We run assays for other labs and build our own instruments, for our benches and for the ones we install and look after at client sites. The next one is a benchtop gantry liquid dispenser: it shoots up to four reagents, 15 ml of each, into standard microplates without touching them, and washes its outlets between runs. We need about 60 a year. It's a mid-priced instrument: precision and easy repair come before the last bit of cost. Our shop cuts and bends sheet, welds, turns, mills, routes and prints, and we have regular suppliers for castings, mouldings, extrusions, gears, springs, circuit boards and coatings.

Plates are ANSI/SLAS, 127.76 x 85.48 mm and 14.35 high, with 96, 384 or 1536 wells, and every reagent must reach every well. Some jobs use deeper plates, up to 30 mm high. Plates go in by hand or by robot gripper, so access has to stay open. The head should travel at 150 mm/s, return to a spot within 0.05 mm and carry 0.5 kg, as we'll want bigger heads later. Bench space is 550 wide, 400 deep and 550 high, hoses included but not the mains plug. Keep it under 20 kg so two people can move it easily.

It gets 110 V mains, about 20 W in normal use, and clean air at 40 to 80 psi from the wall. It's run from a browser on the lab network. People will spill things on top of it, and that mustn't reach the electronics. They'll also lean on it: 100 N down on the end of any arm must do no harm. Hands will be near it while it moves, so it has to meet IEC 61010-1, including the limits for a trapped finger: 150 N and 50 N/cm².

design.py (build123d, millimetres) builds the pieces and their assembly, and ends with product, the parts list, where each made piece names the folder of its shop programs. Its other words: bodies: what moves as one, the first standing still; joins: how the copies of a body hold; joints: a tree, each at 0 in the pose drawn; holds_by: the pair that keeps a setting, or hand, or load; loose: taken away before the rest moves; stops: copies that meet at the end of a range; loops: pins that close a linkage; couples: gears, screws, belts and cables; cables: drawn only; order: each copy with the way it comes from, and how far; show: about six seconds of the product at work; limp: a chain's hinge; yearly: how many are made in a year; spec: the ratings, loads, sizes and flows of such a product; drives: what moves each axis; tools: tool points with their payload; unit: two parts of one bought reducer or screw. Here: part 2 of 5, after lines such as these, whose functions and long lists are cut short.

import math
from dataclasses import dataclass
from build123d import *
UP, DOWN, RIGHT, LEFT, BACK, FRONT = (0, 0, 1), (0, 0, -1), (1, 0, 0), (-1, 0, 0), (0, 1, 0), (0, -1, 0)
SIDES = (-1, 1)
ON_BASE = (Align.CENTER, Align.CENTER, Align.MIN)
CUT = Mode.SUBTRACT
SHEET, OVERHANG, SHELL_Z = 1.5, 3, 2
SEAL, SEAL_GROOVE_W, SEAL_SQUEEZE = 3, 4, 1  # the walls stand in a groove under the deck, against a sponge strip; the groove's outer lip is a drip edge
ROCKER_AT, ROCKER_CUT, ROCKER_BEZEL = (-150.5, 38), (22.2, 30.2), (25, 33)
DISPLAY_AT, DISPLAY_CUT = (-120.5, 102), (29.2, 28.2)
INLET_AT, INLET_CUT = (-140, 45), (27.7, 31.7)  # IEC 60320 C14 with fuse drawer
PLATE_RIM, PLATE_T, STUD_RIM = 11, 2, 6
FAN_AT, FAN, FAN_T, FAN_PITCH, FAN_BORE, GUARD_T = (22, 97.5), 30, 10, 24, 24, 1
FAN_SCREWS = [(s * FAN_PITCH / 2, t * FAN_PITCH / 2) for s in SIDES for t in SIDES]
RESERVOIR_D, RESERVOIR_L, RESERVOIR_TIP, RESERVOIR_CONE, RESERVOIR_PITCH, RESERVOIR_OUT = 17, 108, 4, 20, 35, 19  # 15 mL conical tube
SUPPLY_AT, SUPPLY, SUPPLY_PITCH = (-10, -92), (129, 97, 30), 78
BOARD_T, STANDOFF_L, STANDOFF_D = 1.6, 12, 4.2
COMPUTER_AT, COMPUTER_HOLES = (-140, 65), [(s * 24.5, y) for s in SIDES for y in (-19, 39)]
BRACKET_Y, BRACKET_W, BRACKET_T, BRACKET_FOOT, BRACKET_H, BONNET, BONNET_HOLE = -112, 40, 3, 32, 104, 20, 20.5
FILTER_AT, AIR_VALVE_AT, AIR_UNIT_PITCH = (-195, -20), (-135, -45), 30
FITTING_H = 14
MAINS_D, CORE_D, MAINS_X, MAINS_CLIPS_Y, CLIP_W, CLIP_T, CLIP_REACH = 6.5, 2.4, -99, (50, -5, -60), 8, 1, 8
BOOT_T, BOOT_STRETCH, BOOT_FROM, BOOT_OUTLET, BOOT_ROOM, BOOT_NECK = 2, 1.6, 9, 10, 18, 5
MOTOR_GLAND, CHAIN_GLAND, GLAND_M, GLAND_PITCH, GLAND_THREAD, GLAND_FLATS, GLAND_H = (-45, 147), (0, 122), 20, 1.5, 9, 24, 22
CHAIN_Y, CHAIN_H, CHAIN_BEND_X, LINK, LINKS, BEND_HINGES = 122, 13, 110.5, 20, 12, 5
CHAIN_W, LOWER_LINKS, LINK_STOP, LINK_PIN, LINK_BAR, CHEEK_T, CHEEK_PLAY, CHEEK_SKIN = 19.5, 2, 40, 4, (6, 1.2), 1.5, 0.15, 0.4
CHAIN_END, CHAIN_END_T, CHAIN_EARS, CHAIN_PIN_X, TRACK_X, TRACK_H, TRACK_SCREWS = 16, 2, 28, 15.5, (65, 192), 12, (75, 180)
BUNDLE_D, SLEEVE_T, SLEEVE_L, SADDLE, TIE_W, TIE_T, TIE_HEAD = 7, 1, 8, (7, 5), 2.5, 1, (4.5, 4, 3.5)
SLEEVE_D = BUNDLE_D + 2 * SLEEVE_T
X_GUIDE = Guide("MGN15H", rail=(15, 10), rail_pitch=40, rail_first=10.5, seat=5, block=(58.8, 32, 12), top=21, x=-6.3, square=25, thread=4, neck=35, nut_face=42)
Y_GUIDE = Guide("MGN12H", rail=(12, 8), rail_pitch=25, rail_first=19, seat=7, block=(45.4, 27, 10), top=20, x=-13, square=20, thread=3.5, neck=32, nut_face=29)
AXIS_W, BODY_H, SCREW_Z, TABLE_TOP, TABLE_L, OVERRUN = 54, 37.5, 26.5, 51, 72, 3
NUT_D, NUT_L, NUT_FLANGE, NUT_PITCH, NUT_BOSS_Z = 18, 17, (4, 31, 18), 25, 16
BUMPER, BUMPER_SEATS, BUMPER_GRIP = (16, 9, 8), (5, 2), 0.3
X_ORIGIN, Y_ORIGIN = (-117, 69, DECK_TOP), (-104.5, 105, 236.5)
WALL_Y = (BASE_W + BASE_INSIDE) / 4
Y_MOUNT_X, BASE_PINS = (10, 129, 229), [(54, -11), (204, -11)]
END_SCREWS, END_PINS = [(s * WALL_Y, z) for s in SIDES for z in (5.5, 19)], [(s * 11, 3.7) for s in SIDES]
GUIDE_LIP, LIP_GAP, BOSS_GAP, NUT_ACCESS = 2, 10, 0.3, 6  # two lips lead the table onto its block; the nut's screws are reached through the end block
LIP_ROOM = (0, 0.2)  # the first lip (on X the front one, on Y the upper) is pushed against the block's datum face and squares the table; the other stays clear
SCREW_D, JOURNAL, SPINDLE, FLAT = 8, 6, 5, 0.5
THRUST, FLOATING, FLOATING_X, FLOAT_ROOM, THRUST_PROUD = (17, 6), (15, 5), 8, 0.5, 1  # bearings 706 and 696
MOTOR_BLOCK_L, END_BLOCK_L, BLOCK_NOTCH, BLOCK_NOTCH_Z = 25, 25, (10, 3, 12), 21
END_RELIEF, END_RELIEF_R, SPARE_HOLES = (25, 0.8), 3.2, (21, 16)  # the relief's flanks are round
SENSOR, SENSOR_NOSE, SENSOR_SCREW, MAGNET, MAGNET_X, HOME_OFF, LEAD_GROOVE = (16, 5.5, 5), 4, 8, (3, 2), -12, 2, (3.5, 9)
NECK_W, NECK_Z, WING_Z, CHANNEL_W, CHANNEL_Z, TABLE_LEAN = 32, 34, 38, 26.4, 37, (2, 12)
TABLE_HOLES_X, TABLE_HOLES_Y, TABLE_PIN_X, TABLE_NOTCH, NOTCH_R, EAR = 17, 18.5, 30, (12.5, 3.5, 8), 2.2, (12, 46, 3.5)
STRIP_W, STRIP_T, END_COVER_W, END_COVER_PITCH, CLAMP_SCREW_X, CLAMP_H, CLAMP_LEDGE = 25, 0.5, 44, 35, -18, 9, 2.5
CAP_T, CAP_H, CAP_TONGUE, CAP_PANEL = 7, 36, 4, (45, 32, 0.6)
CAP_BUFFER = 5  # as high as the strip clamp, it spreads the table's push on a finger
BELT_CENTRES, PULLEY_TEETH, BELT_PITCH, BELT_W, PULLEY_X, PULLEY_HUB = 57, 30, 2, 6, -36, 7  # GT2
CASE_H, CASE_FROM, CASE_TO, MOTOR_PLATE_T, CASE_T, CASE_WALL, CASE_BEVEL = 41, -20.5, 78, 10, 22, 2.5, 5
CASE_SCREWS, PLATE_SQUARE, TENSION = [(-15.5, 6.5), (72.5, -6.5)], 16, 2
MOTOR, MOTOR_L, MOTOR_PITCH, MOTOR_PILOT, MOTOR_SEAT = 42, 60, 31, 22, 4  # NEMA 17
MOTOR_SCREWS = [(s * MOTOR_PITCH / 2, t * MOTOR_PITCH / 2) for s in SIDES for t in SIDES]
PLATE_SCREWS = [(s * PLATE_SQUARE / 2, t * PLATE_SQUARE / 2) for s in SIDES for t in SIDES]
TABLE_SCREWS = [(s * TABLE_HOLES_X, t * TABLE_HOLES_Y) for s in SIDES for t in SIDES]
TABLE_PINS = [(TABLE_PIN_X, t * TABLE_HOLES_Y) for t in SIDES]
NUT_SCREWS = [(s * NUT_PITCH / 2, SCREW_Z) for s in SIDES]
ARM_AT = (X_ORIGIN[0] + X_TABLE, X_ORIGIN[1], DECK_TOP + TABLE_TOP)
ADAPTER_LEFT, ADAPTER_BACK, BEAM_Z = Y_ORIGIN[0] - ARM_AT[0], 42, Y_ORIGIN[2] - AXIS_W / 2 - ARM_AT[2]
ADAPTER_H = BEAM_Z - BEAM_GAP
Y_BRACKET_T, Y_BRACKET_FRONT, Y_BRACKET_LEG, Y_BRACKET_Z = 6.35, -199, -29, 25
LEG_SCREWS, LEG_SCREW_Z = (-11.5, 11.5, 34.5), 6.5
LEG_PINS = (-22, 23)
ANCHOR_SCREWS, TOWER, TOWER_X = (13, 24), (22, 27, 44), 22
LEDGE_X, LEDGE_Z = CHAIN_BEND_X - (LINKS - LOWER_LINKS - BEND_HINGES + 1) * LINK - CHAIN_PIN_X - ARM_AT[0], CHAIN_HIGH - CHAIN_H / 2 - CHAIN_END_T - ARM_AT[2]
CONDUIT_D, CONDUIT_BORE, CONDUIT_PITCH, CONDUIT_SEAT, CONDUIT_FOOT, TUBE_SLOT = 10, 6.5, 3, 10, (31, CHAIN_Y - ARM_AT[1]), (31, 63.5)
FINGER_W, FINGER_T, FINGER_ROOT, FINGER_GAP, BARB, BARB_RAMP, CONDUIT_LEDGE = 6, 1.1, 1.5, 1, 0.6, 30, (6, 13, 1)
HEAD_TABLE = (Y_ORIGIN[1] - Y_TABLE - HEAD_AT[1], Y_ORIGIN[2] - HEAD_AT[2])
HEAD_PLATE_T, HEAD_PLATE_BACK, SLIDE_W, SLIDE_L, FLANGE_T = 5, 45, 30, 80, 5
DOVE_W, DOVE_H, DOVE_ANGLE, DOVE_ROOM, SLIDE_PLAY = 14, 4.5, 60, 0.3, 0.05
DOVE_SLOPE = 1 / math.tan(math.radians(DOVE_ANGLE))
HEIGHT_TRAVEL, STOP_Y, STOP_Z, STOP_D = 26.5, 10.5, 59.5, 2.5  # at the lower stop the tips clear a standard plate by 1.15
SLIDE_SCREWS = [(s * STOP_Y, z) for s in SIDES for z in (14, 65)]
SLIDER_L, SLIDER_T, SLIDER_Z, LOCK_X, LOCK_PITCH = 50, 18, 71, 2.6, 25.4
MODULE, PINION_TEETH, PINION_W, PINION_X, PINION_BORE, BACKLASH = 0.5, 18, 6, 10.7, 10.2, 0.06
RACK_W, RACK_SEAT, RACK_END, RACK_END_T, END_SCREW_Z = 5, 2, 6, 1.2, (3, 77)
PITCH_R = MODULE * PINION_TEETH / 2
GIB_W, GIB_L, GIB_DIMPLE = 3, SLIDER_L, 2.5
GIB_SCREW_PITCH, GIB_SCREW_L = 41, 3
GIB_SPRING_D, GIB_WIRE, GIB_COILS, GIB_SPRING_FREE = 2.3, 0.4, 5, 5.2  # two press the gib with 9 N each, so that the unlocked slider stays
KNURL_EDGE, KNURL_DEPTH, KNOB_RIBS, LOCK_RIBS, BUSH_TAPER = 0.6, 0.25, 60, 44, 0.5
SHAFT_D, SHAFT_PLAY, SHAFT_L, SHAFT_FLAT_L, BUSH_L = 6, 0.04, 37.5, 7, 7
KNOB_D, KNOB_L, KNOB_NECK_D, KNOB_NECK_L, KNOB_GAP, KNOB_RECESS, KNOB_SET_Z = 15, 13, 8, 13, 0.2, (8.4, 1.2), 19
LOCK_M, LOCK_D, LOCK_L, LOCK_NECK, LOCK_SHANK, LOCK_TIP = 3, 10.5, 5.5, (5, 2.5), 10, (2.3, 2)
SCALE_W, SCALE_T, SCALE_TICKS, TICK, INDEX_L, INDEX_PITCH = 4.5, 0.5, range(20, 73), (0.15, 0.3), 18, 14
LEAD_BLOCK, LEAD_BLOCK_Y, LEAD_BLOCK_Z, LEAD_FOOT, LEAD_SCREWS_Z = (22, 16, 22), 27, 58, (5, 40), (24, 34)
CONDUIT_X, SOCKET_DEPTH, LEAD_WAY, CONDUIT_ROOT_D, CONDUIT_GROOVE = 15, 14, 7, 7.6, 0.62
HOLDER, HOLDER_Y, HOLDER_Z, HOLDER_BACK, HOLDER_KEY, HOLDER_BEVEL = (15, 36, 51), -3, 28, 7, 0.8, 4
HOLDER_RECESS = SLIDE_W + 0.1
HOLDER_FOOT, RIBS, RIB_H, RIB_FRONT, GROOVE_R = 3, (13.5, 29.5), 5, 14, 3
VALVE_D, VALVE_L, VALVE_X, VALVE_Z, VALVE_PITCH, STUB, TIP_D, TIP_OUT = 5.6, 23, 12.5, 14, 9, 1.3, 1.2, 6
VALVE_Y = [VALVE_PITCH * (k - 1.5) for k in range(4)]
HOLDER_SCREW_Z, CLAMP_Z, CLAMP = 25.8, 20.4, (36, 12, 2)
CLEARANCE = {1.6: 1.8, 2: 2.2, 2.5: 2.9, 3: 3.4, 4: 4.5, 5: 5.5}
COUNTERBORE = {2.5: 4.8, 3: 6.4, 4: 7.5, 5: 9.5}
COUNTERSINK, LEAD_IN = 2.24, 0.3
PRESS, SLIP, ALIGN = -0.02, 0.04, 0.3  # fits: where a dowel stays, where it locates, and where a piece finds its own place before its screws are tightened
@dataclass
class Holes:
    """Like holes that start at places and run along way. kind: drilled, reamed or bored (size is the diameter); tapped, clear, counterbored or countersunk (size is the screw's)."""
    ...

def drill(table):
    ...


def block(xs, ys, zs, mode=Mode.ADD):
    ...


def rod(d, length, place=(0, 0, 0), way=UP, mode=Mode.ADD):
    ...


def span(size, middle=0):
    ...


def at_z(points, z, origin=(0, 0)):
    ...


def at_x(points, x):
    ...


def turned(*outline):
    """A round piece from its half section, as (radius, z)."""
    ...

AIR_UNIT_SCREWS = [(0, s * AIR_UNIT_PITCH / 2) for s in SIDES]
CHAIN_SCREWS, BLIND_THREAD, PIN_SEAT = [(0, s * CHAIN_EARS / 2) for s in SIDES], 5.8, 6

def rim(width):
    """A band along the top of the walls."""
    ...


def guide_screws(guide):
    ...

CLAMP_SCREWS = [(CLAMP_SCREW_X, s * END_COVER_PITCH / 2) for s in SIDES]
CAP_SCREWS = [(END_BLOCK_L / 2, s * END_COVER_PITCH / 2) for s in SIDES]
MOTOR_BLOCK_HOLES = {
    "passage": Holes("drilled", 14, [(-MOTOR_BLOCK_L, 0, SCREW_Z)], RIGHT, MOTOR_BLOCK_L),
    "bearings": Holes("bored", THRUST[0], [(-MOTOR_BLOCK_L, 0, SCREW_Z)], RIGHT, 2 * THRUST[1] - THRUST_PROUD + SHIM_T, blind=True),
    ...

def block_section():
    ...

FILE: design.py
def make_motor_block():
    with BuildPart() as housing:
        extrude(Plane.YZ * block_section(), amount=-MOTOR_BLOCK_L)
        with BuildSketch(Plane.YZ):
            with Locations(*[(s * AXIS_W / 2, BLOCK_NOTCH_Z) for s in SIDES]):
                RectangleRounded(2 * BLOCK_NOTCH[1], BLOCK_NOTCH[2], 2.2)
        extrude(amount=-BLOCK_NOTCH[0], mode=CUT)
        with BuildSketch(Plane.YZ):  # the way out for the home switch's lead
            SlotCenterPoint((AXIS_W / 2, SCREW_Z), (WALL_Y, SCREW_Z), LEAD_GROOVE[0])
        extrude(amount=-LEAD_GROOVE[1], mode=CUT)
        drill(MOTOR_BLOCK_HOLES)
    return housing.part


END_BLOCK_HOLES = {
    "passage": Holes("drilled", 13, [(END_BLOCK_L, 0, SCREW_Z)], LEFT, END_BLOCK_L),
    "bearing": Holes("bored", FLOATING[0] + 0.01, [(END_BLOCK_L, 0, SCREW_Z)], LEFT, END_BLOCK_L - FLOATING_X + FLOAT_ROOM, blind=True),
    "bumper": Holes("bored", BUMPER[0] - BUMPER_GRIP, [(0, 0, SCREW_Z)], RIGHT, BUMPER_SEATS[1], blind=True),
    "screws": Holes("counterbored", 3, at_x(END_SCREWS, END_BLOCK_L), LEFT, END_BLOCK_L, seat=3.5),
    "pins": Holes("reamed", 3 + SLIP, at_x(END_PINS, 0), RIGHT, 4, blind=True),
    "access": Holes("drilled", NUT_ACCESS, at_x(NUT_SCREWS, END_BLOCK_L), LEFT, END_BLOCK_L),
    "cap": Holes("tapped", 3, at_z(CAP_SCREWS, BODY_H), DOWN, 6.5, blind=True),
    "spare": Holes("tapped", 3, [(SPARE_HOLES[0], s * SPARE_HOLES[1], 0) for s in SIDES], UP, 5, blind=True),
}


def make_end_block():
    with BuildPart() as housing:
        extrude(Plane.YZ * block_section(), amount=END_BLOCK_L)
        with BuildSketch(Plane.YZ), Locations((0, END_RELIEF[1] - END_RELIEF_R)):
            SlotCenterToCenter(END_RELIEF[0] - END_RELIEF_R, 2 * END_RELIEF_R)
        extrude(amount=END_BLOCK_L, mode=CUT)
        drill(END_BLOCK_HOLES)
    return housing.part


STRIP_TOP = BODY_H + STRIP_T
CAP_HOLES = {"screws": Holes("countersunk", 3, at_z(CAP_SCREWS, STRIP_TOP + CAP_TONGUE), DOWN, CAP_TONGUE)}


def make_end_cap():
    top = STRIP_TOP + CAP_TONGUE
    with BuildPart() as cap:
        with BuildSketch(Plane.YZ.offset(END_BLOCK_L)):
            RectangleRounded(AXIS_W, CAP_H, 2, align=(Align.CENTER, Align.MIN))
            RectangleRounded(END_COVER_W, top, 1, align=(Align.CENTER, Align.MIN))
        extrude(amount=CAP_T)
        with BuildSketch(Plane.YZ.offset(1)):
            with Locations((0, STRIP_TOP + CAP_TONGUE / 2)):
                RectangleRounded(END_COVER_W, CAP_TONGUE, 1)
        extrude(amount=END_BLOCK_L)
        with BuildSketch(Plane.YZ.offset(1)):
            with Locations((0, STRIP_TOP + CLAMP_H / 2)):
                RectangleRounded(END_COVER_W, CLAMP_H, 1)
        extrude(amount=CAP_BUFFER)
        with BuildSketch(Plane.YZ.offset(END_BLOCK_L + CAP_T)):
            with Locations((0, CAP_H / 2)):
                RectangleRounded(*CAP_PANEL[:2], 3)
        extrude(amount=-CAP_PANEL[2], mode=CUT)
        for d, mode in ((FLOATING[0] - 0.5, Mode.ADD), (FLOATING[0] - 3.5, CUT)):  # the pilot shuts the bearing's bore
            rod(d, END_BLOCK_L - FLOATING_X - FLOATING[1] - FLOAT_ROOM, (END_BLOCK_L, 0, SCREW_Z), LEFT, mode)
        drill(CAP_HOLES)
    return cap.part


CLAMP_HOLES = {"screws": Holes("clear", 3, at_z(CLAMP_SCREWS, CLAMP_LEDGE), DOWN, CLAMP_LEDGE)}


def make_strip_clamp():
    with BuildPart() as clamp:
        with BuildSketch(Plane.XZ):
            Polygon((1 - MOTOR_BLOCK_L, 0), (-1, 0), (-2.5, CLAMP_H), (1 - MOTOR_BLOCK_L, CLAMP_H), align=None)
        extrude(amount=END_COVER_W / 2, both=True)
        with BuildSketch(Plane.XY.offset(CLAMP_LEDGE)):
            with Locations(*[(CLAMP_SCREW_X, s * END_COVER_W / 2) for s in SIDES]):
                RectangleRounded(9, 17, 2)
        extrude(amount=CLAMP_H, mode=CUT)
        drill(CLAMP_HOLES)
    return clamp.part


EAR_SCREWS, GUIDE_SCREW_L, GUIDE_COUNTERBORE = [(0, s * TABLE_HOLES_Y) for s in SIDES], 16, 6
TABLE_HOLES = {
    "load": Holes("tapped", 4, at_z(TABLE_SCREWS, TABLE_TOP), DOWN, TABLE_TOP - WING_Z),
    "pins": Holes("reamed", 3 + PRESS, at_z(TABLE_PINS, TABLE_TOP), DOWN, 4, blind=True),
    "cover": Holes("tapped", 3, at_z(EAR_SCREWS, TABLE_TOP - EAR[2]), DOWN, 5.5, blind=True),
}


def table_holes(guide):
    face, depth = guide.nut_face, TABLE_TOP - guide.top
    return TABLE_HOLES | {
        "guide": Holes("counterbored", 3, at_z(guide_screws(guide), TABLE_TOP, (guide.x, 0)), DOWN, depth, seat=depth - GUIDE_SCREW_L + guide.thread - 0.5, narrow=GUIDE_COUNTERBORE),
        "passage": Holes("drilled", SCREW_D + 1, [(face, 0, SCREW_Z)], LEFT, face + TABLE_L / 2),
        "nut": Holes("bored", NUT_D + ALIGN, [(face, 0, SCREW_Z)], LEFT, NUT_L + 0.5, blind=True),
        "flange": Holes("tapped", 3, at_x(NUT_SCREWS, face), LEFT, 7, blind=True),
        "magnet": Holes("drilled", MAGNET[0] + 0.1, [(MAGNET_X, guide.neck / 2, SCREW_Z)], FRONT, MAGNET[1], blind=True),
    }


def nut_boss(guide):
    return guide.x + guide.block[0] / 2 + BOSS_GAP


def axis_table(guide):
    back, side = -TABLE_L / 2, AXIS_W / 2
    with BuildPart() as table:
        with BuildSketch(Plane.XY.offset(WING_Z)):
            RectangleRounded(TABLE_L, AXIS_W, 1)
        extrude(amount=TABLE_TOP - WING_Z)
        with BuildSketch(Plane.YZ):
            Polygon((side, TABLE_TOP - TABLE_LEAN[1]), (side, TABLE_TOP), (side - TABLE_LEAN[0], TABLE_TOP), align=None)
            mirror(about=Plane.YZ)
        extrude(amount=TABLE_L / 2, both=True, mode=CUT)
        block((back, min(guide.nut_face, TABLE_L / 2)), span(NECK_W), (NECK_Z, WING_Z))
        block((back, guide.nut_face), span(NECK_W), (NECK_Z, CHANNEL_Z))
        block((back, guide.nut_face), span(guide.neck), (guide.top, NECK_Z))
        for s, room in zip(SIDES, LIP_ROOM):
            block((back, nut_boss(guide) - LIP_GAP), (s * (guide.block[1] / 2 + room), s * guide.neck / 2), (guide.top - GUIDE_LIP, guide.top))
        chamfer(table.edges().group_by(Axis.Z)[0].filter_by(Axis.X).sort_by(Axis.Y)[1:3], LEAD_IN)
        block((nut_boss(guide), guide.nut_face), span(guide.neck), (NUT_BOSS_Z, guide.top))
        block(span(TABLE_L), span(CHANNEL_W), (CHANNEL_Z, TABLE_TOP), CUT)
        with BuildSketch(Plane.XY.offset(TABLE_TOP)):
            with Locations(*[(s * TABLE_HOLES_X, t * AXIS_W / 2) for s in SIDES for t in SIDES]):
                RectangleRounded(TABLE_NOTCH[0], 2 * TABLE_NOTCH[1], NOTCH_R)
        extrude(amount=-TABLE_NOTCH[2], mode=CUT)
        with BuildSketch(Plane.XY.offset(TABLE_TOP)):
            RectangleRounded(*EAR[:2], 2.5)
        extrude(amount=-EAR[2], mode=CUT)
        drill(table_holes(guide))
    return table.part


def make_x_table():
    return axis_table(X_GUIDE)


def make_y_table():
    return axis_table(Y_GUIDE)


TABLE_COVER_T = EAR[2] - 0.3
TABLE_COVER_HOLES = {"screws": Holes("countersunk", 3, at_z(EAR_SCREWS, TABLE_COVER_T), DOWN, TABLE_COVER_T)}


def make_table_cover():
    width, skirt = CHANNEL_W - 0.5, TABLE_TOP - EAR[2] - STRIP_TOP - 0.6
    with BuildPart() as cover:
        with BuildSketch():
            Rectangle(TABLE_L, width)
            RectangleRounded(EAR[0] - 0.5, EAR[1] - 0.5, 2.5)
        extrude(amount=TABLE_COVER_T)
        with BuildSketch():
            with Locations(*[(s * (TABLE_L / 2 - 1), 0) for s in SIDES]):
                Rectangle(2, width)
        extrude(amount=-skirt)
        drill(TABLE_COVER_HOLES)
    return cover.part


MOTOR_PLATE_HOLES = {
    "passage": Holes("drilled", 14, [(-MOTOR_PLATE_T, 0, 0)], RIGHT, MOTOR_PLATE_T),
    "pilot": Holes("bored", THRUST[0] + 0.05, [(0, 0, 0)], LEFT, THRUST_PROUD, blind=True),
    "screws": Holes("counterbored", 3, at_x(PLATE_SCREWS, -MOTOR_PLATE_T), RIGHT, MOTOR_PLATE_T, seat=4),
    "case": Holes("tapped", 3, at_x(CASE_SCREWS, -MOTOR_PLATE_T), RIGHT, MOTOR_PLATE_T),
}


def make_motor_plate():
    """It holds the bearings in, and carries the motor in slots that tension the belt."""
    slots = [(BELT_CENTRES + y, z) for y, z in MOTOR_SCREWS]
    with BuildPart() as plate:
        with BuildSketch(Plane.YZ):
            with Locations(((CASE_FROM + CASE_TO) / 2, 0)):
                RectangleRounded(CASE_TO - CASE_FROM, CASE_H, 1.5)
            with Locations((BELT_CENTRES, 0)):
                SlotCenterToCenter(TENSION, MOTOR_PILOT + 0.1, mode=CUT)
            with Locations(*slots):
                SlotCenterToCenter(TENSION, CLEARANCE[3] + 0.2, mode=CUT)
        extrude(amount=-MOTOR_PLATE_T)
        with BuildSketch(Plane.YZ.offset(-MOTOR_PLATE_T)):
            with Locations(*slots):
                SlotCenterToCenter(TENSION, COUNTERBORE[3])
        extrude(amount=MOTOR_SEAT, mode=CUT)
        drill(MOTOR_PLATE_HOLES)
    return plate.part


BELT_COVER_HOLES = {"screws": Holes("clear", 3, at_x(CASE_SCREWS, -CASE_T), RIGHT, CASE_T)}


def make_belt_cover():
    with BuildPart() as cover:
        for wall, mode in ((0, Mode.ADD), (CASE_WALL, CUT)):
            with BuildSketch(Plane.XZ.offset(wall - CASE_TO)) as section:
                Rectangle(CASE_T - wall, CASE_H - 2 * wall, align=(Align.MAX, Align.CENTER))
                chamfer(section.vertices().group_by(Axis.X)[0], CASE_BEVEL - wall / 2)
            extrude(amount=CASE_TO - CASE_FROM - 2 * wall, mode=mode)
        for y, z in CASE_SCREWS:
            rod(7.5, CASE_T - 1, (0, y, z), LEFT)
        drill(BELT_COVER_HOLES)
    return cover.part


# ================================================================ Arm

ADAPTER_HOLES = {
    "screws": Holes("counterbored", 4, at_z(TABLE_SCREWS, ADAPTER_H), DOWN, ADAPTER_H, seat=4.5),
    "pins": Holes("reamed", 3 + SLIP, at_z(TABLE_PINS, 0), UP, 8.5, blind=True),
    "bracket": Holes("tapped", 5, [(ADAPTER_LEFT, y, LEG_SCREW_Z) for y in LEG_SCREWS], RIGHT, 11, blind=True),
    "bracket pins": Holes("reamed", 3 + PRESS, [(ADAPTER_LEFT, y, LEG_SCREW_Z) for y in LEG_PINS], RIGHT, 4, blind=True),
    "anchor": Holes("tapped", 3, [(TABLE_L / 2, y, LEG_SCREW_Z) for y in ANCHOR_SCREWS], LEFT, 7, blind=True),
}


def make_adapter():
    with BuildPart() as adapter:
        block((ADAPTER_LEFT, TABLE_L / 2), (-AXIS_W / 2, ADAPTER_BACK), (0, ADAPTER_H))
        drill(ADAPTER_HOLES)
    return adapter.part


Y_START, Y_MIDDLE = Y_ORIGIN[1] - ARM_AT[1], BEAM_Z + AXIS_W / 2
Y_BRACKET_HOLES = {
    "leg": Holes("countersunk", 5, [(-Y_BRACKET_T, y, LEG_SCREW_Z) for y in LEG_SCREWS], RIGHT, Y_BRACKET_T),
    "leg pins": Holes("reamed", 3 + SLIP, [(0, y, LEG_SCREW_Z) for y in LEG_PINS], LEFT, 4.2, blind=True),
    "axis": Holes("clear", 5, [(-Y_BRACKET_T, Y_START - x, Y_MIDDLE) for x in Y_MOUNT_X[1:]], RIGHT, Y_BRACKET_T),
    "under motor": Holes("countersunk", 5, [(-Y_BRACKET_T, Y_START - Y_MOUNT_X[0], Y_MIDDLE)], RIGHT, Y_BRACKET_T),  # the motor slides over it to slacken the belt
    "pins": Holes("reamed", 4 + SLIP, [(0, Y_START - x, Y_MIDDLE - y) for x, y in BASE_PINS], LEFT, 4.2, blind=True),
}


def make_y_bracket():
    top = BEAM_Z + AXIS_W
    with BuildPart() as bracket:
        with BuildSketch(Plane.YZ) as outline:
            Polygon((Y_BRACKET_LEG, 0), (ADAPTER_BACK, 0), (ADAPTER_BACK, top), (Y_BRACKET_FRONT, top), (Y_BRACKET_FRONT, Y_BRACKET_Z), (Y_BRACKET_LEG, Y_BRACKET_Z), align=None)
            fillet(outline.vertices().sort_by_distance((Y_BRACKET_LEG, Y_BRACKET_Z, 0))[0], 3.5)
            fillet(outline.vertices().group_by(Axis.X)[0], 2)
        extrude(amount=-Y_BRACKET_T)
        drill(Y_BRACKET_HOLES)
    return bracket.part


ANCHOR_FOOT_T = 6
ANCHOR_HOLES = {
    "screws": Holes("clear", 3, [(TABLE_L / 2 + ANCHOR_FOOT_T, y, LEG_SCREW_Z) for y in ANCHOR_SCREWS], LEFT, ANCHOR_FOOT_T),
    "inserts": Holes("drilled", 4, at_z(CHAIN_SCREWS, LEDGE_Z, (LEDGE_X, CONDUIT_FOOT[1])), DOWN, 7, blind=True),
    "conduit": Holes("drilled", CONDUIT_D + 0.2, at_z([CONDUIT_FOOT], TOWER[2]), DOWN, 12),
    "lead": Holes("drilled", 5, [(TOWER_X, CONDUIT_FOOT[1] + 5, 8)], RIGHT, 3),
}


def make_cable_anchor():
    """It takes the moving end of the chain, and turns cable and tubes up into the arch."""
    front = ADAPTER_BACK + 0.3
    with BuildPart() as anchor:
        with BuildSketch():
            with Locations((TOWER_X, front)):
                RectangleRounded(*TOWER[:2], 2, align=Align.MIN)
        extrude(amount=TOWER[2])
        block((TABLE_L / 2, TABLE_L / 2 + ANCHOR_FOOT_T), (ANCHOR_SCREWS[0] - 5, front + 2), (0, LEDGE_Z))
        block((TOWER_X + TOWER[0] - 3, LEDGE_X + CHAIN_END / 2), (front, front + TOWER[1]), (0, LEDGE_Z))
        block(span(CHAIN_END, LEDGE_X), span(CHAIN_EARS + 10, CONDUIT_FOOT[1]), (LEDGE_Z - 9, LEDGE_Z))
        block((TOWER_X + 3, TOWER_X + TOWER[0]), (front + 3, front + TOWER[1] - 3), (4, TOWER[2] - 12), CUT)
        with BuildSketch(Plane.XY.offset(TOWER[2])):
            with Locations(TUBE_SLOT):
                SlotOverall(10, 3)
        extrude(amount=-12, mode=CUT)
        drill(ANCHOR_HOLES)
        socket, (x, y) = ANCHOR_HOLES["conduit"], CONDUIT_FOOT
        r, root, catch, floor = socket.size / 2, TOWER[2] - FINGER_ROOT, TOWER[2] - CONDUIT_SEAT, TOWER[2] - socket.depth
        block(span(CONDUIT_LEDGE[0], x), span(CONDUIT_LEDGE[1], y), (floor - CONDUIT_LEDGE[2], floor))
        block(span(2 * (r + FINGER_T + FINGER_GAP), x), span(FINGER_W + 2 * FINGER_GAP, y), (floor - CONDUIT_LEDGE[2], root), CUT)
        with BuildSketch(Plane.XZ.shift_origin((x, 0, 0)).offset(-y)):
            Polygon((r - BARB, catch), (r + FINGER_T, catch), (r + FINGER_T, root), (r, root), (r, catch + BARB / math.tan(math.radians(BARB_RAMP))), align=None)
            mirror(about=Plane.YZ)
        extrude(amount=FINGER_W / 2, both=True)
    return anchor.part


# ================================================================ Head

HEAD_SCREWS, HEAD_PINS = ([(HEAD_TABLE[0] - x, HEAD_TABLE[1] - y) for x, y in points] for points in (TABLE_SCREWS, TABLE_PINS))
LEAD_SCREWS = [(LEAD_BLOCK_Y, z) for z in LEAD_SCREWS_Z]

HEAD_PLATE_HOLES = {
    "table": Holes("countersunk", 4, at_x(HEAD_SCREWS, HEAD_PLATE_T), LEFT, HEAD_PLATE_T),
    "pins": Holes("reamed", 3 + SLIP, at_x(HEAD_PINS, HEAD_PLATE_T), LEFT, HEAD_PLATE_T),
    "rail": Holes("tapped", 3, at_x(SLIDE_SCREWS + LEAD_SCREWS, HEAD_PLATE_T), LEFT, HEAD_PLATE_T),
}


def make_head_plate():
    low = HEAD_TABLE[1] + AXIS_W / 2 - 1.5
    with BuildPart() as plate:
        with BuildSketch(Plane.YZ) as outline:
            Polygon((-SLIDE_W / 2, 0), (HEAD_PLATE_BACK, 0), (HEAD_PLATE_BACK, low), (SLIDE_W / 2, low), (SLIDE_W / 2, SLIDE_L), (-SLIDE_W / 2, SLIDE_L), align=None)
            fillet(outline.vertices().sort_by_distance((SLIDE_W / 2, low, 0))[0], 5.5)
            fillet(outline.vertices().group_by(Axis.X)[-1], 2)
        extrude(amount=HEAD_PLATE_T)
        drill(HEAD_PLATE_HOLES)
    return plate.part


def flank(x):
    """Half the dovetail's width at x above the rail's flange."""
    return DOVE_W / 2 - (DOVE_H - x) * DOVE_SLOPE


HEIGHT_RAIL_HOLES = {
    "screws": Holes("counterbored", 3, at_x(SLIDE_SCREWS, 0), LEFT, FLANGE_T, seat=3.3),
    "pins": Holes("reamed", 3 + SLIP, at_x(HEAD_PINS, -FLANGE_T), RIGHT, 3.2, blind=True),
    "rack": Holes("tapped", 2, [(RACK_SEAT, 0, z) for z in END_SCREW_Z], LEFT, RACK_SEAT + FLANGE_T),
    "scale": Holes("tapped", 2, [(-FLANGE_T / 2, -SLIDE_W / 2, z) for z in END_SCREW_Z], BACK, 4, blind=True),
}


def make_height_rail():
    with BuildPart() as rail:
        with BuildSketch():
            Rectangle(FLANGE_T, SLIDE_W, align=(Align.MAX, Align.CENTER))
            Polygon((0, -flank(0)), (DOVE_H, -flank(DOVE_H)), (DOVE_H, flank(DOVE_H)), (0, flank(0)), align=None)
        extrude(amount=SLIDE_L)
        block((RACK_SEAT, DOVE_H), span(RACK_W + 0.1), (0, SLIDE_L), CUT)
        with BuildSketch(Plane.YZ):  # the stop slot
            with Locations((STOP_Y, STOP_Z - HEIGHT_TRAVEL / 2)):
                SlotOverall(HEIGHT_TRAVEL + STOP_D, STOP_D + 0.5, rotation=90)
        extrude(amount=-2.5, mode=CUT)
        drill(HEIGHT_RAIL_HOLES)
    return rail.part


RACK_LINE = PINION_X - PITCH_R - RACK_SEAT
RACK_GAPS = [SLIDER_Z - k * math.pi * MODULE for k in range(-1, 41)]
RACK_HOLES = {"screws": Holes("clear", 2, [(RACK_END_T, 0, z) for z in END_SCREW_Z], LEFT, RACK_END_T)}


def make_rack():
    lean, half = math.tan(math.radians(20)), math.pi * MODULE / 4
    gap = [(depth, s * (half + depth * lean)) for s, depth in ((-1, -1.25 * MODULE), (-1, MODULE), (1, MODULE), (1, -1.25 * MODULE))]
    with BuildPart() as rack:
        with BuildSketch(Plane.XZ):
            Rectangle(RACK_END_T, SLIDE_L, align=Align.MIN)
            with Locations((0, RACK_END)):
                Rectangle(RACK_LINE + MODULE, SLIDE_L - 2 * RACK_END, align=Align.MIN)
            with Locations(*[(RACK_LINE, z) for z in RACK_GAPS]):
                Polygon(*gap, align=None, mode=CUT)
        extrude(amount=RACK_W / 2, both=True)
        drill(RACK_HOLES)
    return rack.part


LOCKS, GIB_SCREWS = ([s * pitch / 2 for s in SIDES] for pitch in (LOCK_PITCH, GIB_SCREW_PITCH))
SLIDER_ROOF, GIB_ROOM = DOVE_H + DOVE_ROOM, GIB_W + DOVE_ROOM
GEAR_FACE = PINION_W / 2 + 0.1
SLIDER_HOLES = {
    "journal": Holes("reamed", SHAFT_D, [(PINION_X, -GEAR_FACE, 0)], FRONT, SLIDE_W / 2 - GEAR_FACE),
    "pinion": Holes("bored", PINION_BORE, [(PINION_X, SLIDE_W / 2, 0)], FRONT, SLIDE_W / 2 + GEAR_FACE, blind=True),
    "locks": Holes("tapped", LOCK_M, [(LOCK_X, -SLIDE_W / 2, z) for z in LOCKS], BACK, 7),
    "gib": Holes("tapped", 3, [(LOCK_X, -SLIDE_W / 2, z) for z in GIB_SCREWS], BACK, 7),
    "index": Holes("tapped", 1.6, [(LOCK_X, -SLIDE_W / 2, s * INDEX_PITCH / 2) for s in SIDES], BACK, 7),
    "stop head": Holes("drilled", COUNTERBORE[2.5], [(SLIDER_T, STOP_Y, STOP_Z - SLIDER_Z)], LEFT, 3.8, blind=True),
    "stop": Holes("tapped", STOP_D, [(SLIDER_T, STOP_Y, STOP_Z - SLIDER_Z)], LEFT, SLIDER_T),
    "holder": Holes("tapped", 3, [(SLIDER_T, HOLDER_Y + s * VALVE_PITCH, HOLDER_Z + HOLDER_SCREW_Z - SLIDER_Z) for s in SIDES]
                    + at_x([(-8, 13), (0, 17), (8, 13)], SLIDER_T), LEFT, 6.5, blind=True),
}


def make_slider():
    with BuildPart() as slider:
        with BuildSketch():
            with Locations((SLIDE_PLAY, 0)):
                Rectangle(SLIDER_T - SLIDE_PLAY, SLIDE_W, align=(Align.MIN, Align.CENTER))
            Polygon((0, -flank(0) - GIB_ROOM), (SLIDER_ROOF, -flank(SLIDER_ROOF) - GIB_ROOM), (SLIDER_ROOF, flank(SLIDER_ROOF) + SLIDE_PLAY), (0, flank(0) + SLIDE_PLAY), align=None, mode=CUT)
            Rectangle(PINION_X - PITCH_R + 2 * MODULE, RACK_W + 1, align=(Align.MIN, Align.CENTER), mode=CUT)
        extrude(amount=SLIDER_L / 2, both=True)
        drill(SLIDER_HOLES)
    return slider.part


GIB_SEAT = -flank(LOCK_X) - GIB_W + 0.9
GIB_HOLES = {"dimples": Holes("drilled", GIB_DIMPLE, [(LOCK_X, GIB_SEAT - 2, z) for z in sorted(LOCKS + GIB_SCREWS)], BACK, 2, blind=True)}
GIB_SECTION = [(0.3, -flank(0.3)), (0.3, -flank(0.3) - GIB_W), (DOVE_H, -flank(DOVE_H) - GIB_W), (DOVE_H, -flank(DOVE_H))]


def make_gib():
    with BuildPart() as gib:
        with BuildSketch():
            Polygon(*GIB_SECTION, align=None)
        extrude(amount=GIB_L / 2, both=True)
        drill(GIB_HOLES)
    return gib.part


GIB_SPRING_L = SLIDE_W / 2 + GIB_SEAT - GIB_SCREW_L


def make_gib_spring():
    with BuildPart() as spring:
        with BuildSketch():
            Circle(GIB_SPRING_D / 2)
            Circle(GIB_SPRING_D / 2 - GIB_WIRE, mode=CUT)
        extrude(amount=GIB_SPRING_L)
    return spring.part


SHAFT_R, COLLAR_R, COLLAR_END = (SHAFT_D - SHAFT_PLAY) / 2, 3.7, BUSH_L - SLIDE_W / 2 + 0.1
PINION_HOLES = {"end": Holes("tapped", 3, [(0, 0, SHAFT_L)], DOWN, 5.5, blind=True)}


def make_pinion():
    pressure = math.radians(20)
    base, root, tip = PITCH_R * math.cos(pressure), PITCH_R - 1.25 * MODULE, PITCH_R + MODULE
    involute = lambda a: math.tan(a) - a
    half = lambda r: (math.pi * MODULE / 2 - BACKLASH) / (2 * PITCH_R) + involute(pressure) - involute(math.acos(min(base / r, 1)))
    polar = lambda r, angle: (r * math.cos(angle), r * math.sin(angle))
    step = 2 * math.pi / PINION_TEETH
    with BuildPart() as pinion:
        with BuildSketch():
            with BuildLine():
                for a in (k * step for k in range(PINION_TEETH)):
                    for s in SIDES:
                        Line(polar(root, a + s * half(base)), polar(base, a + s * half(base)))
                        ThreePointArc(*[polar(r, a + s * half(r)) for r in (base, (base + tip) / 2, tip)])
                    ThreePointArc(*[polar(tip, a + s * half(tip)) for s in (-1, 0, 1)])
                    ThreePointArc(polar(root, a + half(base)), polar(root, a + step / 2), polar(root, a + step - half(base)))
            make_face()
        extrude(amount=PINION_W / 2, both=True)
        add(turned((0, -SLIDE_W / 2), (SHAFT_R - LEAD_IN, -SLIDE_W / 2), (SHAFT_R, LEAD_IN - SLIDE_W / 2), (SHAFT_R, COLLAR_END), (COLLAR_R, COLLAR_END), (COLLAR_R, 0),
                   (SHAFT_R, 0), (SHAFT_R, SHAFT_L - LEAD_IN), (SHAFT_R - LEAD_IN, SHAFT_L), (0, SHAFT_L)))
        block(span(SHAFT_D), (SHAFT_D / 2 - FLAT, SHAFT_D), (SHAFT_L - SHAFT_FLAT_L, SHAFT_L), CUT)
        drill(PINION_HOLES)
    return pinion.part


BUSH_R, BUSH_BORE, BUSH_FLANGE = PINION_BORE / 2 + 0.02, SHAFT_D + 0.03, (13, 1)  # the bore closes to size when the bush is pressed in


def make_bush():
    return turned((BUSH_BORE / 2, -BUSH_FLANGE[1]), (BUSH_FLANGE[0] / 2, -BUSH_FLANGE[1]), (BUSH_FLANGE[0] / 2, 0), (BUSH_R, 0),
                  (BUSH_R, BUSH_L - BUSH_TAPER), (BUSH_R - LEAD_IN, BUSH_L), (BUSH_BORE / 2, BUSH_L))


KNOB_TOP, KNOB_BORE_L = KNOB_NECK_L + KNOB_L, SHAFT_L - SLIDE_W / 2 - KNOB_GAP
KNOB_HOLES = {"set screw": Holes("tapped", 3, [(0, KNOB_D / 2, KNOB_SET_Z)], FRONT, KNOB_D / 2 - 2)}


def knurl(d, ribs, low, high):
    """The grooves of a straight knurl."""
    with BuildPart() as grooves:
        with BuildSketch(Plane.XY.offset(low)), PolarLocations(d / 2, ribs):
            RegularPolygon(KNURL_DEPTH, 4)
        extrude(amount=high - low)
    return grooves.part


def make_knob():
    r, edge, recess = KNOB_D / 2, KNURL_EDGE, KNOB_TOP - KNOB_RECESS[1]
    with BuildPart() as knob:
        add(turned((SHAFT_D / 2, 0), (KNOB_NECK_D / 2, 0), (KNOB_NECK_D / 2, KNOB_NECK_L), (r - edge, KNOB_NECK_L), (r, KNOB_NECK_L + edge), (r, KNOB_TOP - edge), (r - edge, KNOB_TOP),
                   (KNOB_RECESS[0] / 2, KNOB_TOP), (KNOB_RECESS[0] / 2, recess), (CLEARANCE[3] / 2, recess), (CLEARANCE[3] / 2, KNOB_BORE_L), (SHAFT_D / 2, KNOB_BORE_L)))
        add(knurl(KNOB_D, KNOB_RIBS, KNOB_NECK_L, KNOB_TOP), mode=CUT)
        drill(KNOB_HOLES)
    return knob.part


def make_lock_screw():
    """A knurled M3 thumbscrew with a dog point, from its tip."""
    r, edge, shank, neck, head = LOCK_D / 2, KNURL_EDGE, LOCK_M / 2, LOCK_NECK[0] / 2, LOCK_SHANK + LOCK_NECK[1]
    with BuildPart() as thumbscrew:
        add(turned((0, 0), (LOCK_TIP[0] / 2, 0), (LOCK_TIP[0] / 2, LOCK_TIP[1]), (shank, LOCK_TIP[1] + shank - LOCK_TIP[0] / 2), (shank, LOCK_SHANK), (neck, LOCK_SHANK), (neck, head),
                   (r - edge, head), (r, head + edge), (r, head + LOCK_L - edge), (r - edge, head + LOCK_L), (0, head + LOCK_L)))
        add(knurl(LOCK_D, LOCK_RIBS, head, head + LOCK_L), mode=CUT)
    return thumbscrew.part


# Ticks as (height, from, to) across the strip
SCALE_MARKS = [(z, SCALE_W / 2 - (1.5 if (SLIDER_Z - z) % 5 else 2.8), SCALE_W / 2) for z in SCALE_TICKS]
INDEX_MARKS = [(0.9 * k - 4.5, -SCALE_W / 2, (1.5 if k % 5 else 2.8) - SCALE_W / 2) for k in range(11)]


def engraved_strip(low, high, holes, screw, marks):
    with BuildPart() as rule:
        with BuildSketch():
            with Locations((0, (low + high) / 2)):
                RectangleRounded(SCALE_W, high - low, 0.5)
            with Locations(*[(0, z) for z in holes]):
                Circle(CLEARANCE[screw] / 2, mode=CUT)
        extrude(amount=SCALE_T)
        with BuildSketch(Plane.XY.offset(SCALE_T)):
            for z, start, end in marks:
                with Locations(((start + end) / 2, z)):
                    Rectangle(end - start, TICK[0])
        extrude(amount=-TICK[1], mode=CUT)
    return rule.part


def make_scale():
    return engraved_strip(0.5, SLIDE_L - 0.5, END_SCREW_Z, 2, SCALE_MARKS)


def make_vernier():
    return engraved_strip(*span(INDEX_L), span(INDEX_PITCH), 1.6, INDEX_MARKS)


CONDUIT_SET_Z = LEAD_BLOCK[2] - SOCKET_DEPTH + (2 + CONDUIT_GROOVE) * CONDUIT_PITCH  # a cone point stands in the conduit's third groove
LEAD_BLOCK_HOLES = {
    "screws": Holes("counterbored", 3, [(LEAD_FOOT[0], 0, z - LEAD_BLOCK_Z) for z in LEAD_SCREWS_Z], LEFT, LEAD_FOOT[0], seat=1.5),
    "way": Holes("drilled", LEAD_WAY, [(CONDUIT_X, 0, LEAD_BLOCK[2])], DOWN, LEAD_BLOCK[2]),
    "socket": Holes("bored", CONDUIT_D - 0.08, [(CONDUIT_X, 0, LEAD_BLOCK[2])], DOWN, SOCKET_DEPTH, blind=True),
    "set screw": Holes("tapped", 2.5, [(CONDUIT_X, LEAD_BLOCK[1] / 2, CONDUIT_SET_Z)], FRONT, (LEAD_BLOCK[1] - CONDUIT_D) / 2 + 0.5),
}


def make_lead_block():
    with BuildPart() as socket:
        with BuildSketch(Plane.XZ):
            Polygon((0, -LEAD_FOOT[1]), (LEAD_FOOT[0], -LEAD_FOOT[1]), (LEAD_FOOT[0], 0), (LEAD_BLOCK[0], 0), (LEAD_BLOCK[0], LEAD_BLOCK[2]), (0, LEAD_BLOCK[2]), align=None)
        extrude(amount=LEAD_BLOCK[1] / 2, both=True)
        drill(LEAD_BLOCK_HOLES)
    return socket.part


GROOVE_X = VALVE_X - VALVE_D / 2 + GROOVE_R
HOLDER_HOLES = {
    "screws": Holes("counterbored", 3, [(HOLDER_BACK, s * VALVE_PITCH, HOLDER_SCREW_Z) for s in SIDES], LEFT, HOLDER_BACK, seat=4),
    "clamp": Holes("tapped", 2.5, [(HOLDER_BACK, s * VALVE_PITCH, CLAMP_Z) for s in SIDES], LEFT, HOLDER_BACK),
    "tips": Holes("drilled", TIP_D + 0.2, [(VALVE_X, y, 0) for y in VALVE_Y], UP, HOLDER_FOOT),
}


def make_valve_holder():
    with BuildPart() as holder:
        with BuildSketch(Plane.YZ.offset(-HOLDER_KEY)) as outline:
            Rectangle(*HOLDER[1:], align=(Align.CENTER, Align.MIN))
            fillet(outline.vertices().group_by(Axis.Y)[-1], 3)
        extrude(amount=HOLDER_BACK + HOLDER_KEY)
        chamfer(holder.edges().filter_by(Axis.Y).group_by(Axis.Z)[0].sort_by(Axis.X)[0], HOLDER_BEVEL)
        block((HOLDER_BACK, HOLDER[0]), span(HOLDER[1]), (0, HOLDER_FOOT))
        for z in RIBS:
            block((HOLDER_BACK, RIB_FRONT), span(HOLDER[1]), (z, z + RIB_H))
        with BuildSketch(Plane.XY.offset(RIBS[0])):
            with Locations(*[(GROOVE_X + GROOVE_R, y) for y in VALVE_Y]):
                SlotCenterToCenter(2 * GROOVE_R, 2 * GROOVE_R)
        extrude(amount=RIBS[1] + RIB_H - RIBS[0], mode=CUT)
        block((-HOLDER_KEY, 0), span(HOLDER_RECESS, -HOLDER_Y), (0, HOLDER[2]), CUT)  # its shoulder lies against the slider's front face
        drill(HOLDER_HOLES)
    return holder.part


def make_valve_clamp():
    with BuildPart() as clamp:
        with BuildSketch():
            RectangleRounded(*CLAMP[:2], 1.5)
            with GridLocations(2 * VALVE_PITCH, 0, 2, 1):
                Circle(CLEARANCE[2.5] / 2, mode=CUT)
        extrude(amount=CLAMP[2])
    return clamp.part


# ================================================================ Bought parts

def screw(head, m, length):
    """cap: ISO 4762, button: ISO 7380, flat: ISO 10642, pan: ISO 7045, set: ISO 4026."""
    r, tip = m / 2, 0.12 * m
    cap, pan = {2.5: 2.25, 3: 2.75, 4: 3.5, 5: 4.25}.get(m, m), m
    top = {"cap": [(r, 0), (cap, 0), (cap, 0.9 * m), (cap - 0.1 * m, m), (0, m)],
           "button": [(r, 0), (0.95 * m, 0), (0.95 * m, 0.08 * m), (0.85 * m, 0.23 * m), (0.65 * m, 0.42 * m), (0.38 * m, 0.55 * m), (0, 0.55 * m)],
           "flat": [(r, r - COUNTERSINK * r), (COUNTERSINK * r, 0), (0, 0)],
           "pan": [(r, 0), (pan, 0), (pan, 0.35 * m), (0.85 * pan, 0.62 * m), (0.55 * pan, 0.8 * m), (0, 0.8 * m)],
           "set": [(r, 0), (0, 0)]}[head]
    with BuildPart() as fastener:
        add(turned((0, -length), (r - tip, -length), (r, tip - length), *top))
        with BuildSketch(Plane.XY.offset(top[-1][1])):
            RegularPolygon({"cap": 0.4, "set": 0.25}.get(head, 0.3) * m, 6, major_radius=False)
        extrude(amount=-0.45 * m, mode=CUT)
    return fastener.part


def nut(m, flats, height):
    with BuildPart() as hexagon:
        with BuildSketch():
            RegularPolygon(flats / 2, 6, major_radius=False)
            Circle(m / 2, mode=CUT)
        extrude(amount=height)
    return hexagon.part


def sleeve(outer, inner, low, high):
    return turned((inner / 2, low), (outer / 2, low), (outer / 2, high), (inner / 2, high))


def dowel(d, length):
    return turned((0, 0), (0.4 * d, 0), (d / 2, 0.1 * d), (d / 2, length - 0.1 * d), (0.4 * d, length), (0, length))


def outer_ring(d, width, inner):
    land = d / 2 - 1.7
    return turned((inner / 2, 0.3), (land, 0.3), (land, 0), (d / 2, 0), (d / 2, width), (land, width), (land, width - 0.3), (inner / 2, width - 0.3))


def snap_in(bezel, proud, cut, depth, wall):
    """A panel part: its bezel on z = 0, its body below, and a barb at top and bottom behind the wall."""
    edge = cut[1] / 2 - 0.2
    with BuildPart() as unit:
        with BuildSketch():
            RectangleRounded(*bezel, 1.2)
        extrude(amount=proud)
        block(span(cut[0] - 0.4), span(cut[1] - 0.4), (-depth, 0))
        with BuildSketch(Plane.YZ):
            for s in SIDES:
                Polygon(*[(s * edge, -wall - 0.05), (s * edge, -wall - 6), (s * (edge + 0.8), -wall - 0.05)][::s], align=None)
        extrude(amount=3, both=True)
    return unit.part


ROCKER_DEPTH, INLET_DEPTH, DISPLAY_DEPTH, BUTTON_DEPTH, SOCKET_L, BLADE = 18, 24, 26, 30, 26, 6
ROCKER_BLADES = [(s * 5, t * 6) for t in SIDES for s in SIDES]
INLET_BLADES = [(-7, -4), (7, -4), (0, 6)]


def make_rocker_switch():
    with BuildPart() as switch:
        add(snap_in(ROCKER_BEZEL, 3, ROCKER_CUT, ROCKER_DEPTH, SHEET))
        block(span(18.6), span(25.6), (0, 3), CUT)
        for x, y in ROCKER_BLADES:
            block(span(4.8, x), span(0.8, y), (-ROCKER_DEPTH - BLADE, -ROCKER_DEPTH))
    return switch.part


def make_rocker():
    with BuildPart() as rocker:
        with BuildSketch(Plane.YZ):
            with BuildLine():
                Polyline((-12.5, 7), (-12.5, 0), (12.5, 0), (12.5, 3.4))
                ThreePointArc((12.5, 3.4), (0, 3.8), (-12.5, 7))
            make_face()
        extrude(amount=9, both=True)
    return rocker.part


def make_mains_inlet():  # IEC 60320 C14
    with BuildPart() as inlet:
        add(snap_in((31, 35), 2, INLET_CUT, INLET_DEPTH, SHEET))
        with BuildSketch(Plane.XY.offset(2)):
            Polygon((-12, -3), (12, -3), (12, 8.5), (7, 13.5), (-7, 13.5), (-12, 8.5), align=None)
        extrude(amount=-17, mode=CUT)
        block(span(24), (-13.5, -6), (1.4, 2), CUT)
        for x, y in ((-7, 3), (7, 3), (0, 7)):
            block(span(2, x), span(4, y), (-15, -1))
        for x, y in INLET_BLADES:
            block(span(4.8, x), span(0.8, y), (-INLET_DEPTH - BLADE, -INLET_DEPTH))
    return inlet.part


def boot(cut, depth, side, outlets):
    """It is stretched over the back of a mains part. Each cable, given as (y, diameter), leaves by a neck at the side that grips its sheath."""
    body, tabs = [size - 0.4 - BOOT_STRETCH for size in cut], depth + BLADE
    with BuildPart() as cover:
        with BuildSketch(Plane.XY.offset(-BOOT_FROM)):
            RectangleRounded(body[0] + 2 * BOOT_T, body[1] + 2 * BOOT_T, BOOT_T)
        extrude(amount=BOOT_FROM - tabs - BOOT_ROOM - BOOT_T)
        for wall, mode in ((BOOT_T, Mode.ADD), (0, CUT)):
            for y, d in outlets:
                rod(d + 2 * wall, body[0] / 2 + BOOT_T + BOOT_NECK, (0, y, -tabs - BOOT_OUTLET), (side, 0, 0), mode)
        block(span(body[0]), span(body[1]), (-tabs - BOOT_ROOM, 0), CUT)
    return cover.part


def make_mains_clip():
    r = MAINS_D / 2 + CLIP_T
    with BuildPart() as clip:
        with BuildSketch(Plane.XZ):
            with Locations((CLIP_REACH, r)):
                Circle(r)
            with Locations((-CLIP_W / 2, 0)):
                Rectangle(CLIP_REACH + CLIP_W / 2, 2 * CLIP_T, align=Align.MIN)
            with Locations((CLIP_REACH, r)):
                Circle(MAINS_D / 2, mode=CUT)
        extrude(amount=CLIP_W / 2, both=True)
        rod(CLEARANCE[3], 2 * CLIP_T, mode=CUT)
    return clip.part


def make_deck_seal():
    with BuildPart() as seal:
        extrude(rim(SEAL), amount=SEAL)
    return seal.part


def make_display():
    with BuildPart() as display:
        add(snap_in((31.5, 30), 5, DISPLAY_CUT, DISPLAY_DEPTH, SHEET))
        block(span(25.5), (-3.5, 8.5), (4.4, 5), CUT)
        rod(8, 8, (0, -6, -DISPLAY_DEPTH), DOWN)
    return display.part


def make_display_key():
    with BuildPart() as key:
        Box(4.8, 4.2, 1, align=ON_BASE)
        chamfer(key.edges().group_by(Axis.Z)[-1], 0.4)
    return key.part


def make_display_cover():
    with BuildPart() as cover:
        with BuildSketch():
            RectangleRounded(34.5, 33, 1.5)
            RectangleRounded(31.5, 30, 1.2, mode=CUT)
        extrude(amount=6)
    return cover.part


def make_button():
    return turned((0, -BUTTON_DEPTH), (9, -BUTTON_DEPTH), (9, -14), (11, -14), (11, 0), (12.7, 0), (12.7, 1.2), (10.8, 3), (9.8, 3), (9.8, 1), (0, 1))


def button_face(d):
    return turned((0, 1), (d / 2, 1), (d / 2, 2.7), (d / 2 - 0.4, 3), (0, 3))


def panel_socket(bezel, proud, cut, mouth):
    with BuildPart() as socket:
        add(snap_in(bezel, proud, cut, SOCKET_L, PLATE_T))
        block(span(mouth[0]), span(mouth[1]), (proud - 12, proud), CUT)
    return socket.part


def make_air_inlet():  # 1/4 inch push-in
    return turned((2, -14), (5, -14), (5, 0), (6.5, 0), (6.5, 2), (4, 2), (4, 3), (5, 4), (5, 14), (3.8, 14), (3.8, 15.5), (4.6, 15.5), (4.6, 17), (3.2, 17), (3.2, 4), (2, 4))


OUTLET_IN, OUTLET_OUT = 14, 9


def air_outlet(tube):
    return turned((1.2, -OUTLET_IN), (5, -OUTLET_IN), (5, 0), (7, 0), (7, 3), (4.5, 4), (4.5, 7.5), (6, 7.5), (6, OUTLET_OUT), (tube / 2, OUTLET_OUT), (tube / 2, 1), (1.2, 1))


def make_fan():
    with BuildPart() as fan:
        with BuildSketch():
            RectangleRounded(FAN, FAN, 3)
            Circle(FAN / 2 - 1, mode=CUT)
            with Locations(*FAN_SCREWS):
                Circle(1.65, mode=CUT)
        extrude(amount=FAN_T)
        Cylinder(7, FAN_T - 1, align=ON_BASE)
        with PolarLocations(10, 7):
            with Locations((0, 0, FAN_T / 2)):
                Box(8.6, 0.8, 7, rotation=(40, 0, 0))
    return fan.part


SUPPLY_TERMINALS = [(7 - SUPPLY[0] / 2, 9.5 * k - 34, 16) for k in range(7)]  # L, N, earth, two minus, two plus


def make_supply():
    with BuildPart() as supply:
        Box(*SUPPLY, align=ON_BASE)
        block((-SUPPLY[0] / 2, 14 - SUPPLY[0] / 2), (-40, 40), (14, SUPPLY[2]), CUT)
        for x, y, z in SUPPLY_TERMINALS:
            rod(6, 2, (x, y, z - 2))
        with BuildSketch(Plane.XY.offset(SUPPLY[2])):
            with Locations((7, 0)), GridLocations(10, 42, 10, 2):
                Rectangle(4, 34)
        extrude(amount=-1, mode=CUT)
        for s in SIDES:
            rod(3, 4, (s * SUPPLY_PITCH / 2, 0, 0), mode=CUT)
    return supply.part


def make_computer():
    with BuildPart() as computer:
        with BuildSketch():
            RectangleRounded(56, 85, 3)
            with Locations(*COMPUTER_HOLES):
                Circle(1.4, mode=CUT)
        extrude(amount=BOARD_T)
        block(span(15), span(15, 12), (BOARD_T, 4))
        block(span(5, 24.5), span(50, 10), (BOARD_T, 10))
    return computer.part


def make_computer_port():
    with BuildPart() as port:
        Box(15, 20, 14, align=ON_BASE)
        block(span(12), (-10, -2), (2, 12), CUT)
    return port.part


def make_regulator():
    with BuildPart() as regulator:
        block(span(35), span(35), (-35, 0))
        add(turned((0, 0), (BONNET / 2, 0), (BONNET / 2, 12), (8, 12), (8, 38), (3, 38), (3, 47), (0, 47)))
        block(span(1), span(8), (45, 47), CUT)
        for s in SIDES:
            rod(10, 10, (s * 9, 0, -35), DOWN)
    return regulator.part


AIR_UNIT_X, AIR_UNIT_Z, AIR_UNIT_END = 14, 11, 34


def air_unit(height):
    """A filter or valve in the line, with a foot at its side and a push-in port at each end."""
    with BuildPart() as unit:
        block((-5, AIR_UNIT_X), span(AIR_UNIT_PITCH + 10), (0, 4))
        block(span(18, AIR_UNIT_X), span(2 * AIR_UNIT_END - 18), (0, height))
        rod(10, 2 * AIR_UNIT_END, (AIR_UNIT_X, -AIR_UNIT_END, AIR_UNIT_Z), BACK)
        for x, y in AIR_UNIT_SCREWS:
            rod(CLEARANCE[3], 4, (x, y, 0), mode=CUT)
    return unit.part


def push_in(tube):  # M5
    with BuildPart() as fitting:
        add(turned((1.2, -4.5), (2.5, -4.5), (2.5, 0), (3.9, 0), (3.9, FITTING_H - 2), (3, FITTING_H - 2), (3, FITTING_H), (tube / 2, FITTING_H), (tube / 2, 3), (1.2, 3)))
        add(nut(6, 8, 4))
    return fitting.part


def make_blanking_plug():
    with BuildPart() as stopper:
        add(turned((0, -4.5), (2.5, -4.5), (2.5, 0), (4, 0), (4, 3), (3.5, 3.5), (0, 3.5)))
        with BuildSketch(Plane.XY.offset(3.5)):
            RegularPolygon(1.25, 6, major_radius=False)
        extrude(amount=-2.5, mode=CUT)
    return stopper.part


def make_relief_valve():
    with BuildPart() as valve:
        add(turned((1.2, -4.5), (2.5, -4.5), (2.5, 0), (3.9, 0), (3.9, 20), (0, 20), (0, 3), (1.2, 3)))
        add(nut(6, 8, 4))
    return valve.part


CAP_TOP, PORT_D, AIR_PORT, ELBOW_L, LIQUID_PORT = 15, 6.35, (4, 0), 8, (-3, -4)


def make_reservoir():
    """From the foot of its thread."""
    r, tip, shoulder = RESERVOIR_D / 2, RESERVOIR_TIP / 2, RESERVOIR_CONE - RESERVOIR_L
    return turned((0, -RESERVOIR_L), (tip, -RESERVOIR_L), (r, shoulder), (r, 8), (r - 1, 8), (r - 1, shoulder), (tip - 0.8, 1 - RESERVOIR_L), (0, 1 - RESERVOIR_L))


def make_reservoir_cap():  # 1/4-28 flat-bottom ports, the air's with an elbow
    with BuildPart() as cap:
        add(turned((RESERVOIR_D / 2, 2), (11, 2), (11, 10), (10, 11), (0, 11), (0, 8), (RESERVOIR_D / 2, 8)))
        rod(PORT_D, CAP_TOP - 11, (*LIQUID_PORT, 11))
        rod(PORT_D, CAP_TOP - 7, (*AIR_PORT, 11))
        rod(PORT_D - 1, ELBOW_L, (*AIR_PORT, CAP_TOP), RIGHT)
        rod(1.6, CAP_TOP, (*LIQUID_PORT, 0), mode=CUT)
        rod(2, CAP_TOP, (*AIR_PORT, 0), mode=CUT)
        rod(3.2, ELBOW_L + 2, (AIR_PORT[0] - 2, AIR_PORT[1], CAP_TOP), RIGHT, CUT)
    return cap.part


def grommet(hole, panel, wall):
    r = hole / 2
    return turned((r - wall, wall), (r - wall, -panel - 1.5), (r, -panel - 1.5), (r + 0.4 * wall, -panel), (r, -panel), (r, 0), (r + 1.25 * wall, 0), (r + 0.75 * wall, wall))


def gland(ways):
    """Its dome nut squeezes a split insert round each cable; a ring seals its flange."""
    r = GLAND_FLATS / 2
    with BuildPart() as fitting:
        add(turned((0, -GLAND_THREAD), (GLAND_M / 2, -GLAND_THREAD), (GLAND_M / 2, 8), (r - 0.5, 8), (r - 0.5, GLAND_H - 4), (r - 4, GLAND_H), (0, GLAND_H)))
        with BuildSketch(Plane.XY, Plane.XY.offset(9)):
            RegularPolygon(r, 6, major_radius=False)
        extrude(amount=5)
        for x, y, d in ways.values():
            rod(d, GLAND_THREAD + GLAND_H, (x, y, GLAND_H), DOWN, CUT)
    return fitting.part


def cheeks(hinge, to, pins):
    """The chain's two side plates from a hinge: the inner pair has pins, which snap into blind holes in the outer pair."""
    with BuildPart() as pair:
        with BuildSketch(Plane.XZ.offset(CHAIN_W / 2 - (CHEEK_T + CHEEK_PLAY if pins else 0))):
            with Locations((hinge, 0)):
                Circle(CHAIN_H / 2)
            with Locations(((hinge + to) / 2, 0)):
                Rectangle(abs(to - hinge), CHAIN_H)
        extrude(amount=-CHEEK_T)
        with BuildSketch(Plane.XZ.offset(CHAIN_W / 2 - CHEEK_SKIN - (CHEEK_PLAY if pins else 0))), Locations((hinge, 0)):
            Circle((LINK_PIN if pins else LINK_PIN + CHEEK_PLAY) / 2)
        extrude(amount=-CHEEK_T, mode=Mode.ADD if pins else CUT)
        mirror(about=Plane.XZ)
    return pair.part


def make_chain_link():
    waist = span(LINK_BAR[0], LINK / 2)
    with BuildPart() as link:
        block(waist, span(CHAIN_W), span(CHAIN_H))
        block(waist, span(CHAIN_W - 4 * CHEEK_T - 2 * CHEEK_PLAY), span(CHAIN_H - 2 * LINK_BAR[1]), CUT)
        add([cheeks(0, waist[0], False), cheeks(LINK, waist[1], True)])
    return link.part


def chain_end(pins):
    with BuildPart() as end:
        with BuildSketch():
            RectangleRounded(CHAIN_END, CHAIN_EARS + 8, 2)
            with Locations(*CHAIN_SCREWS):
                Circle(CLEARANCE[3] / 2, mode=CUT)
        extrude(amount=CHAIN_END_T)
        with Locations((0, 0, CHAIN_END_T + CHAIN_H / 2)):
            add(cheeks(CHAIN_PIN_X, -CHAIN_END / 2, pins))
        block(span(SADDLE[0]), span(SADDLE[1]), (CHAIN_END_T, CHAIN_END_T + (CHAIN_H - SLEEVE_D) / 2))
        block(span(TIE_W + 0.5), span(SLEEVE_D), (CHAIN_END_T - 0.5, CHAIN_END_T + TIE_T), CUT)
    return end.part
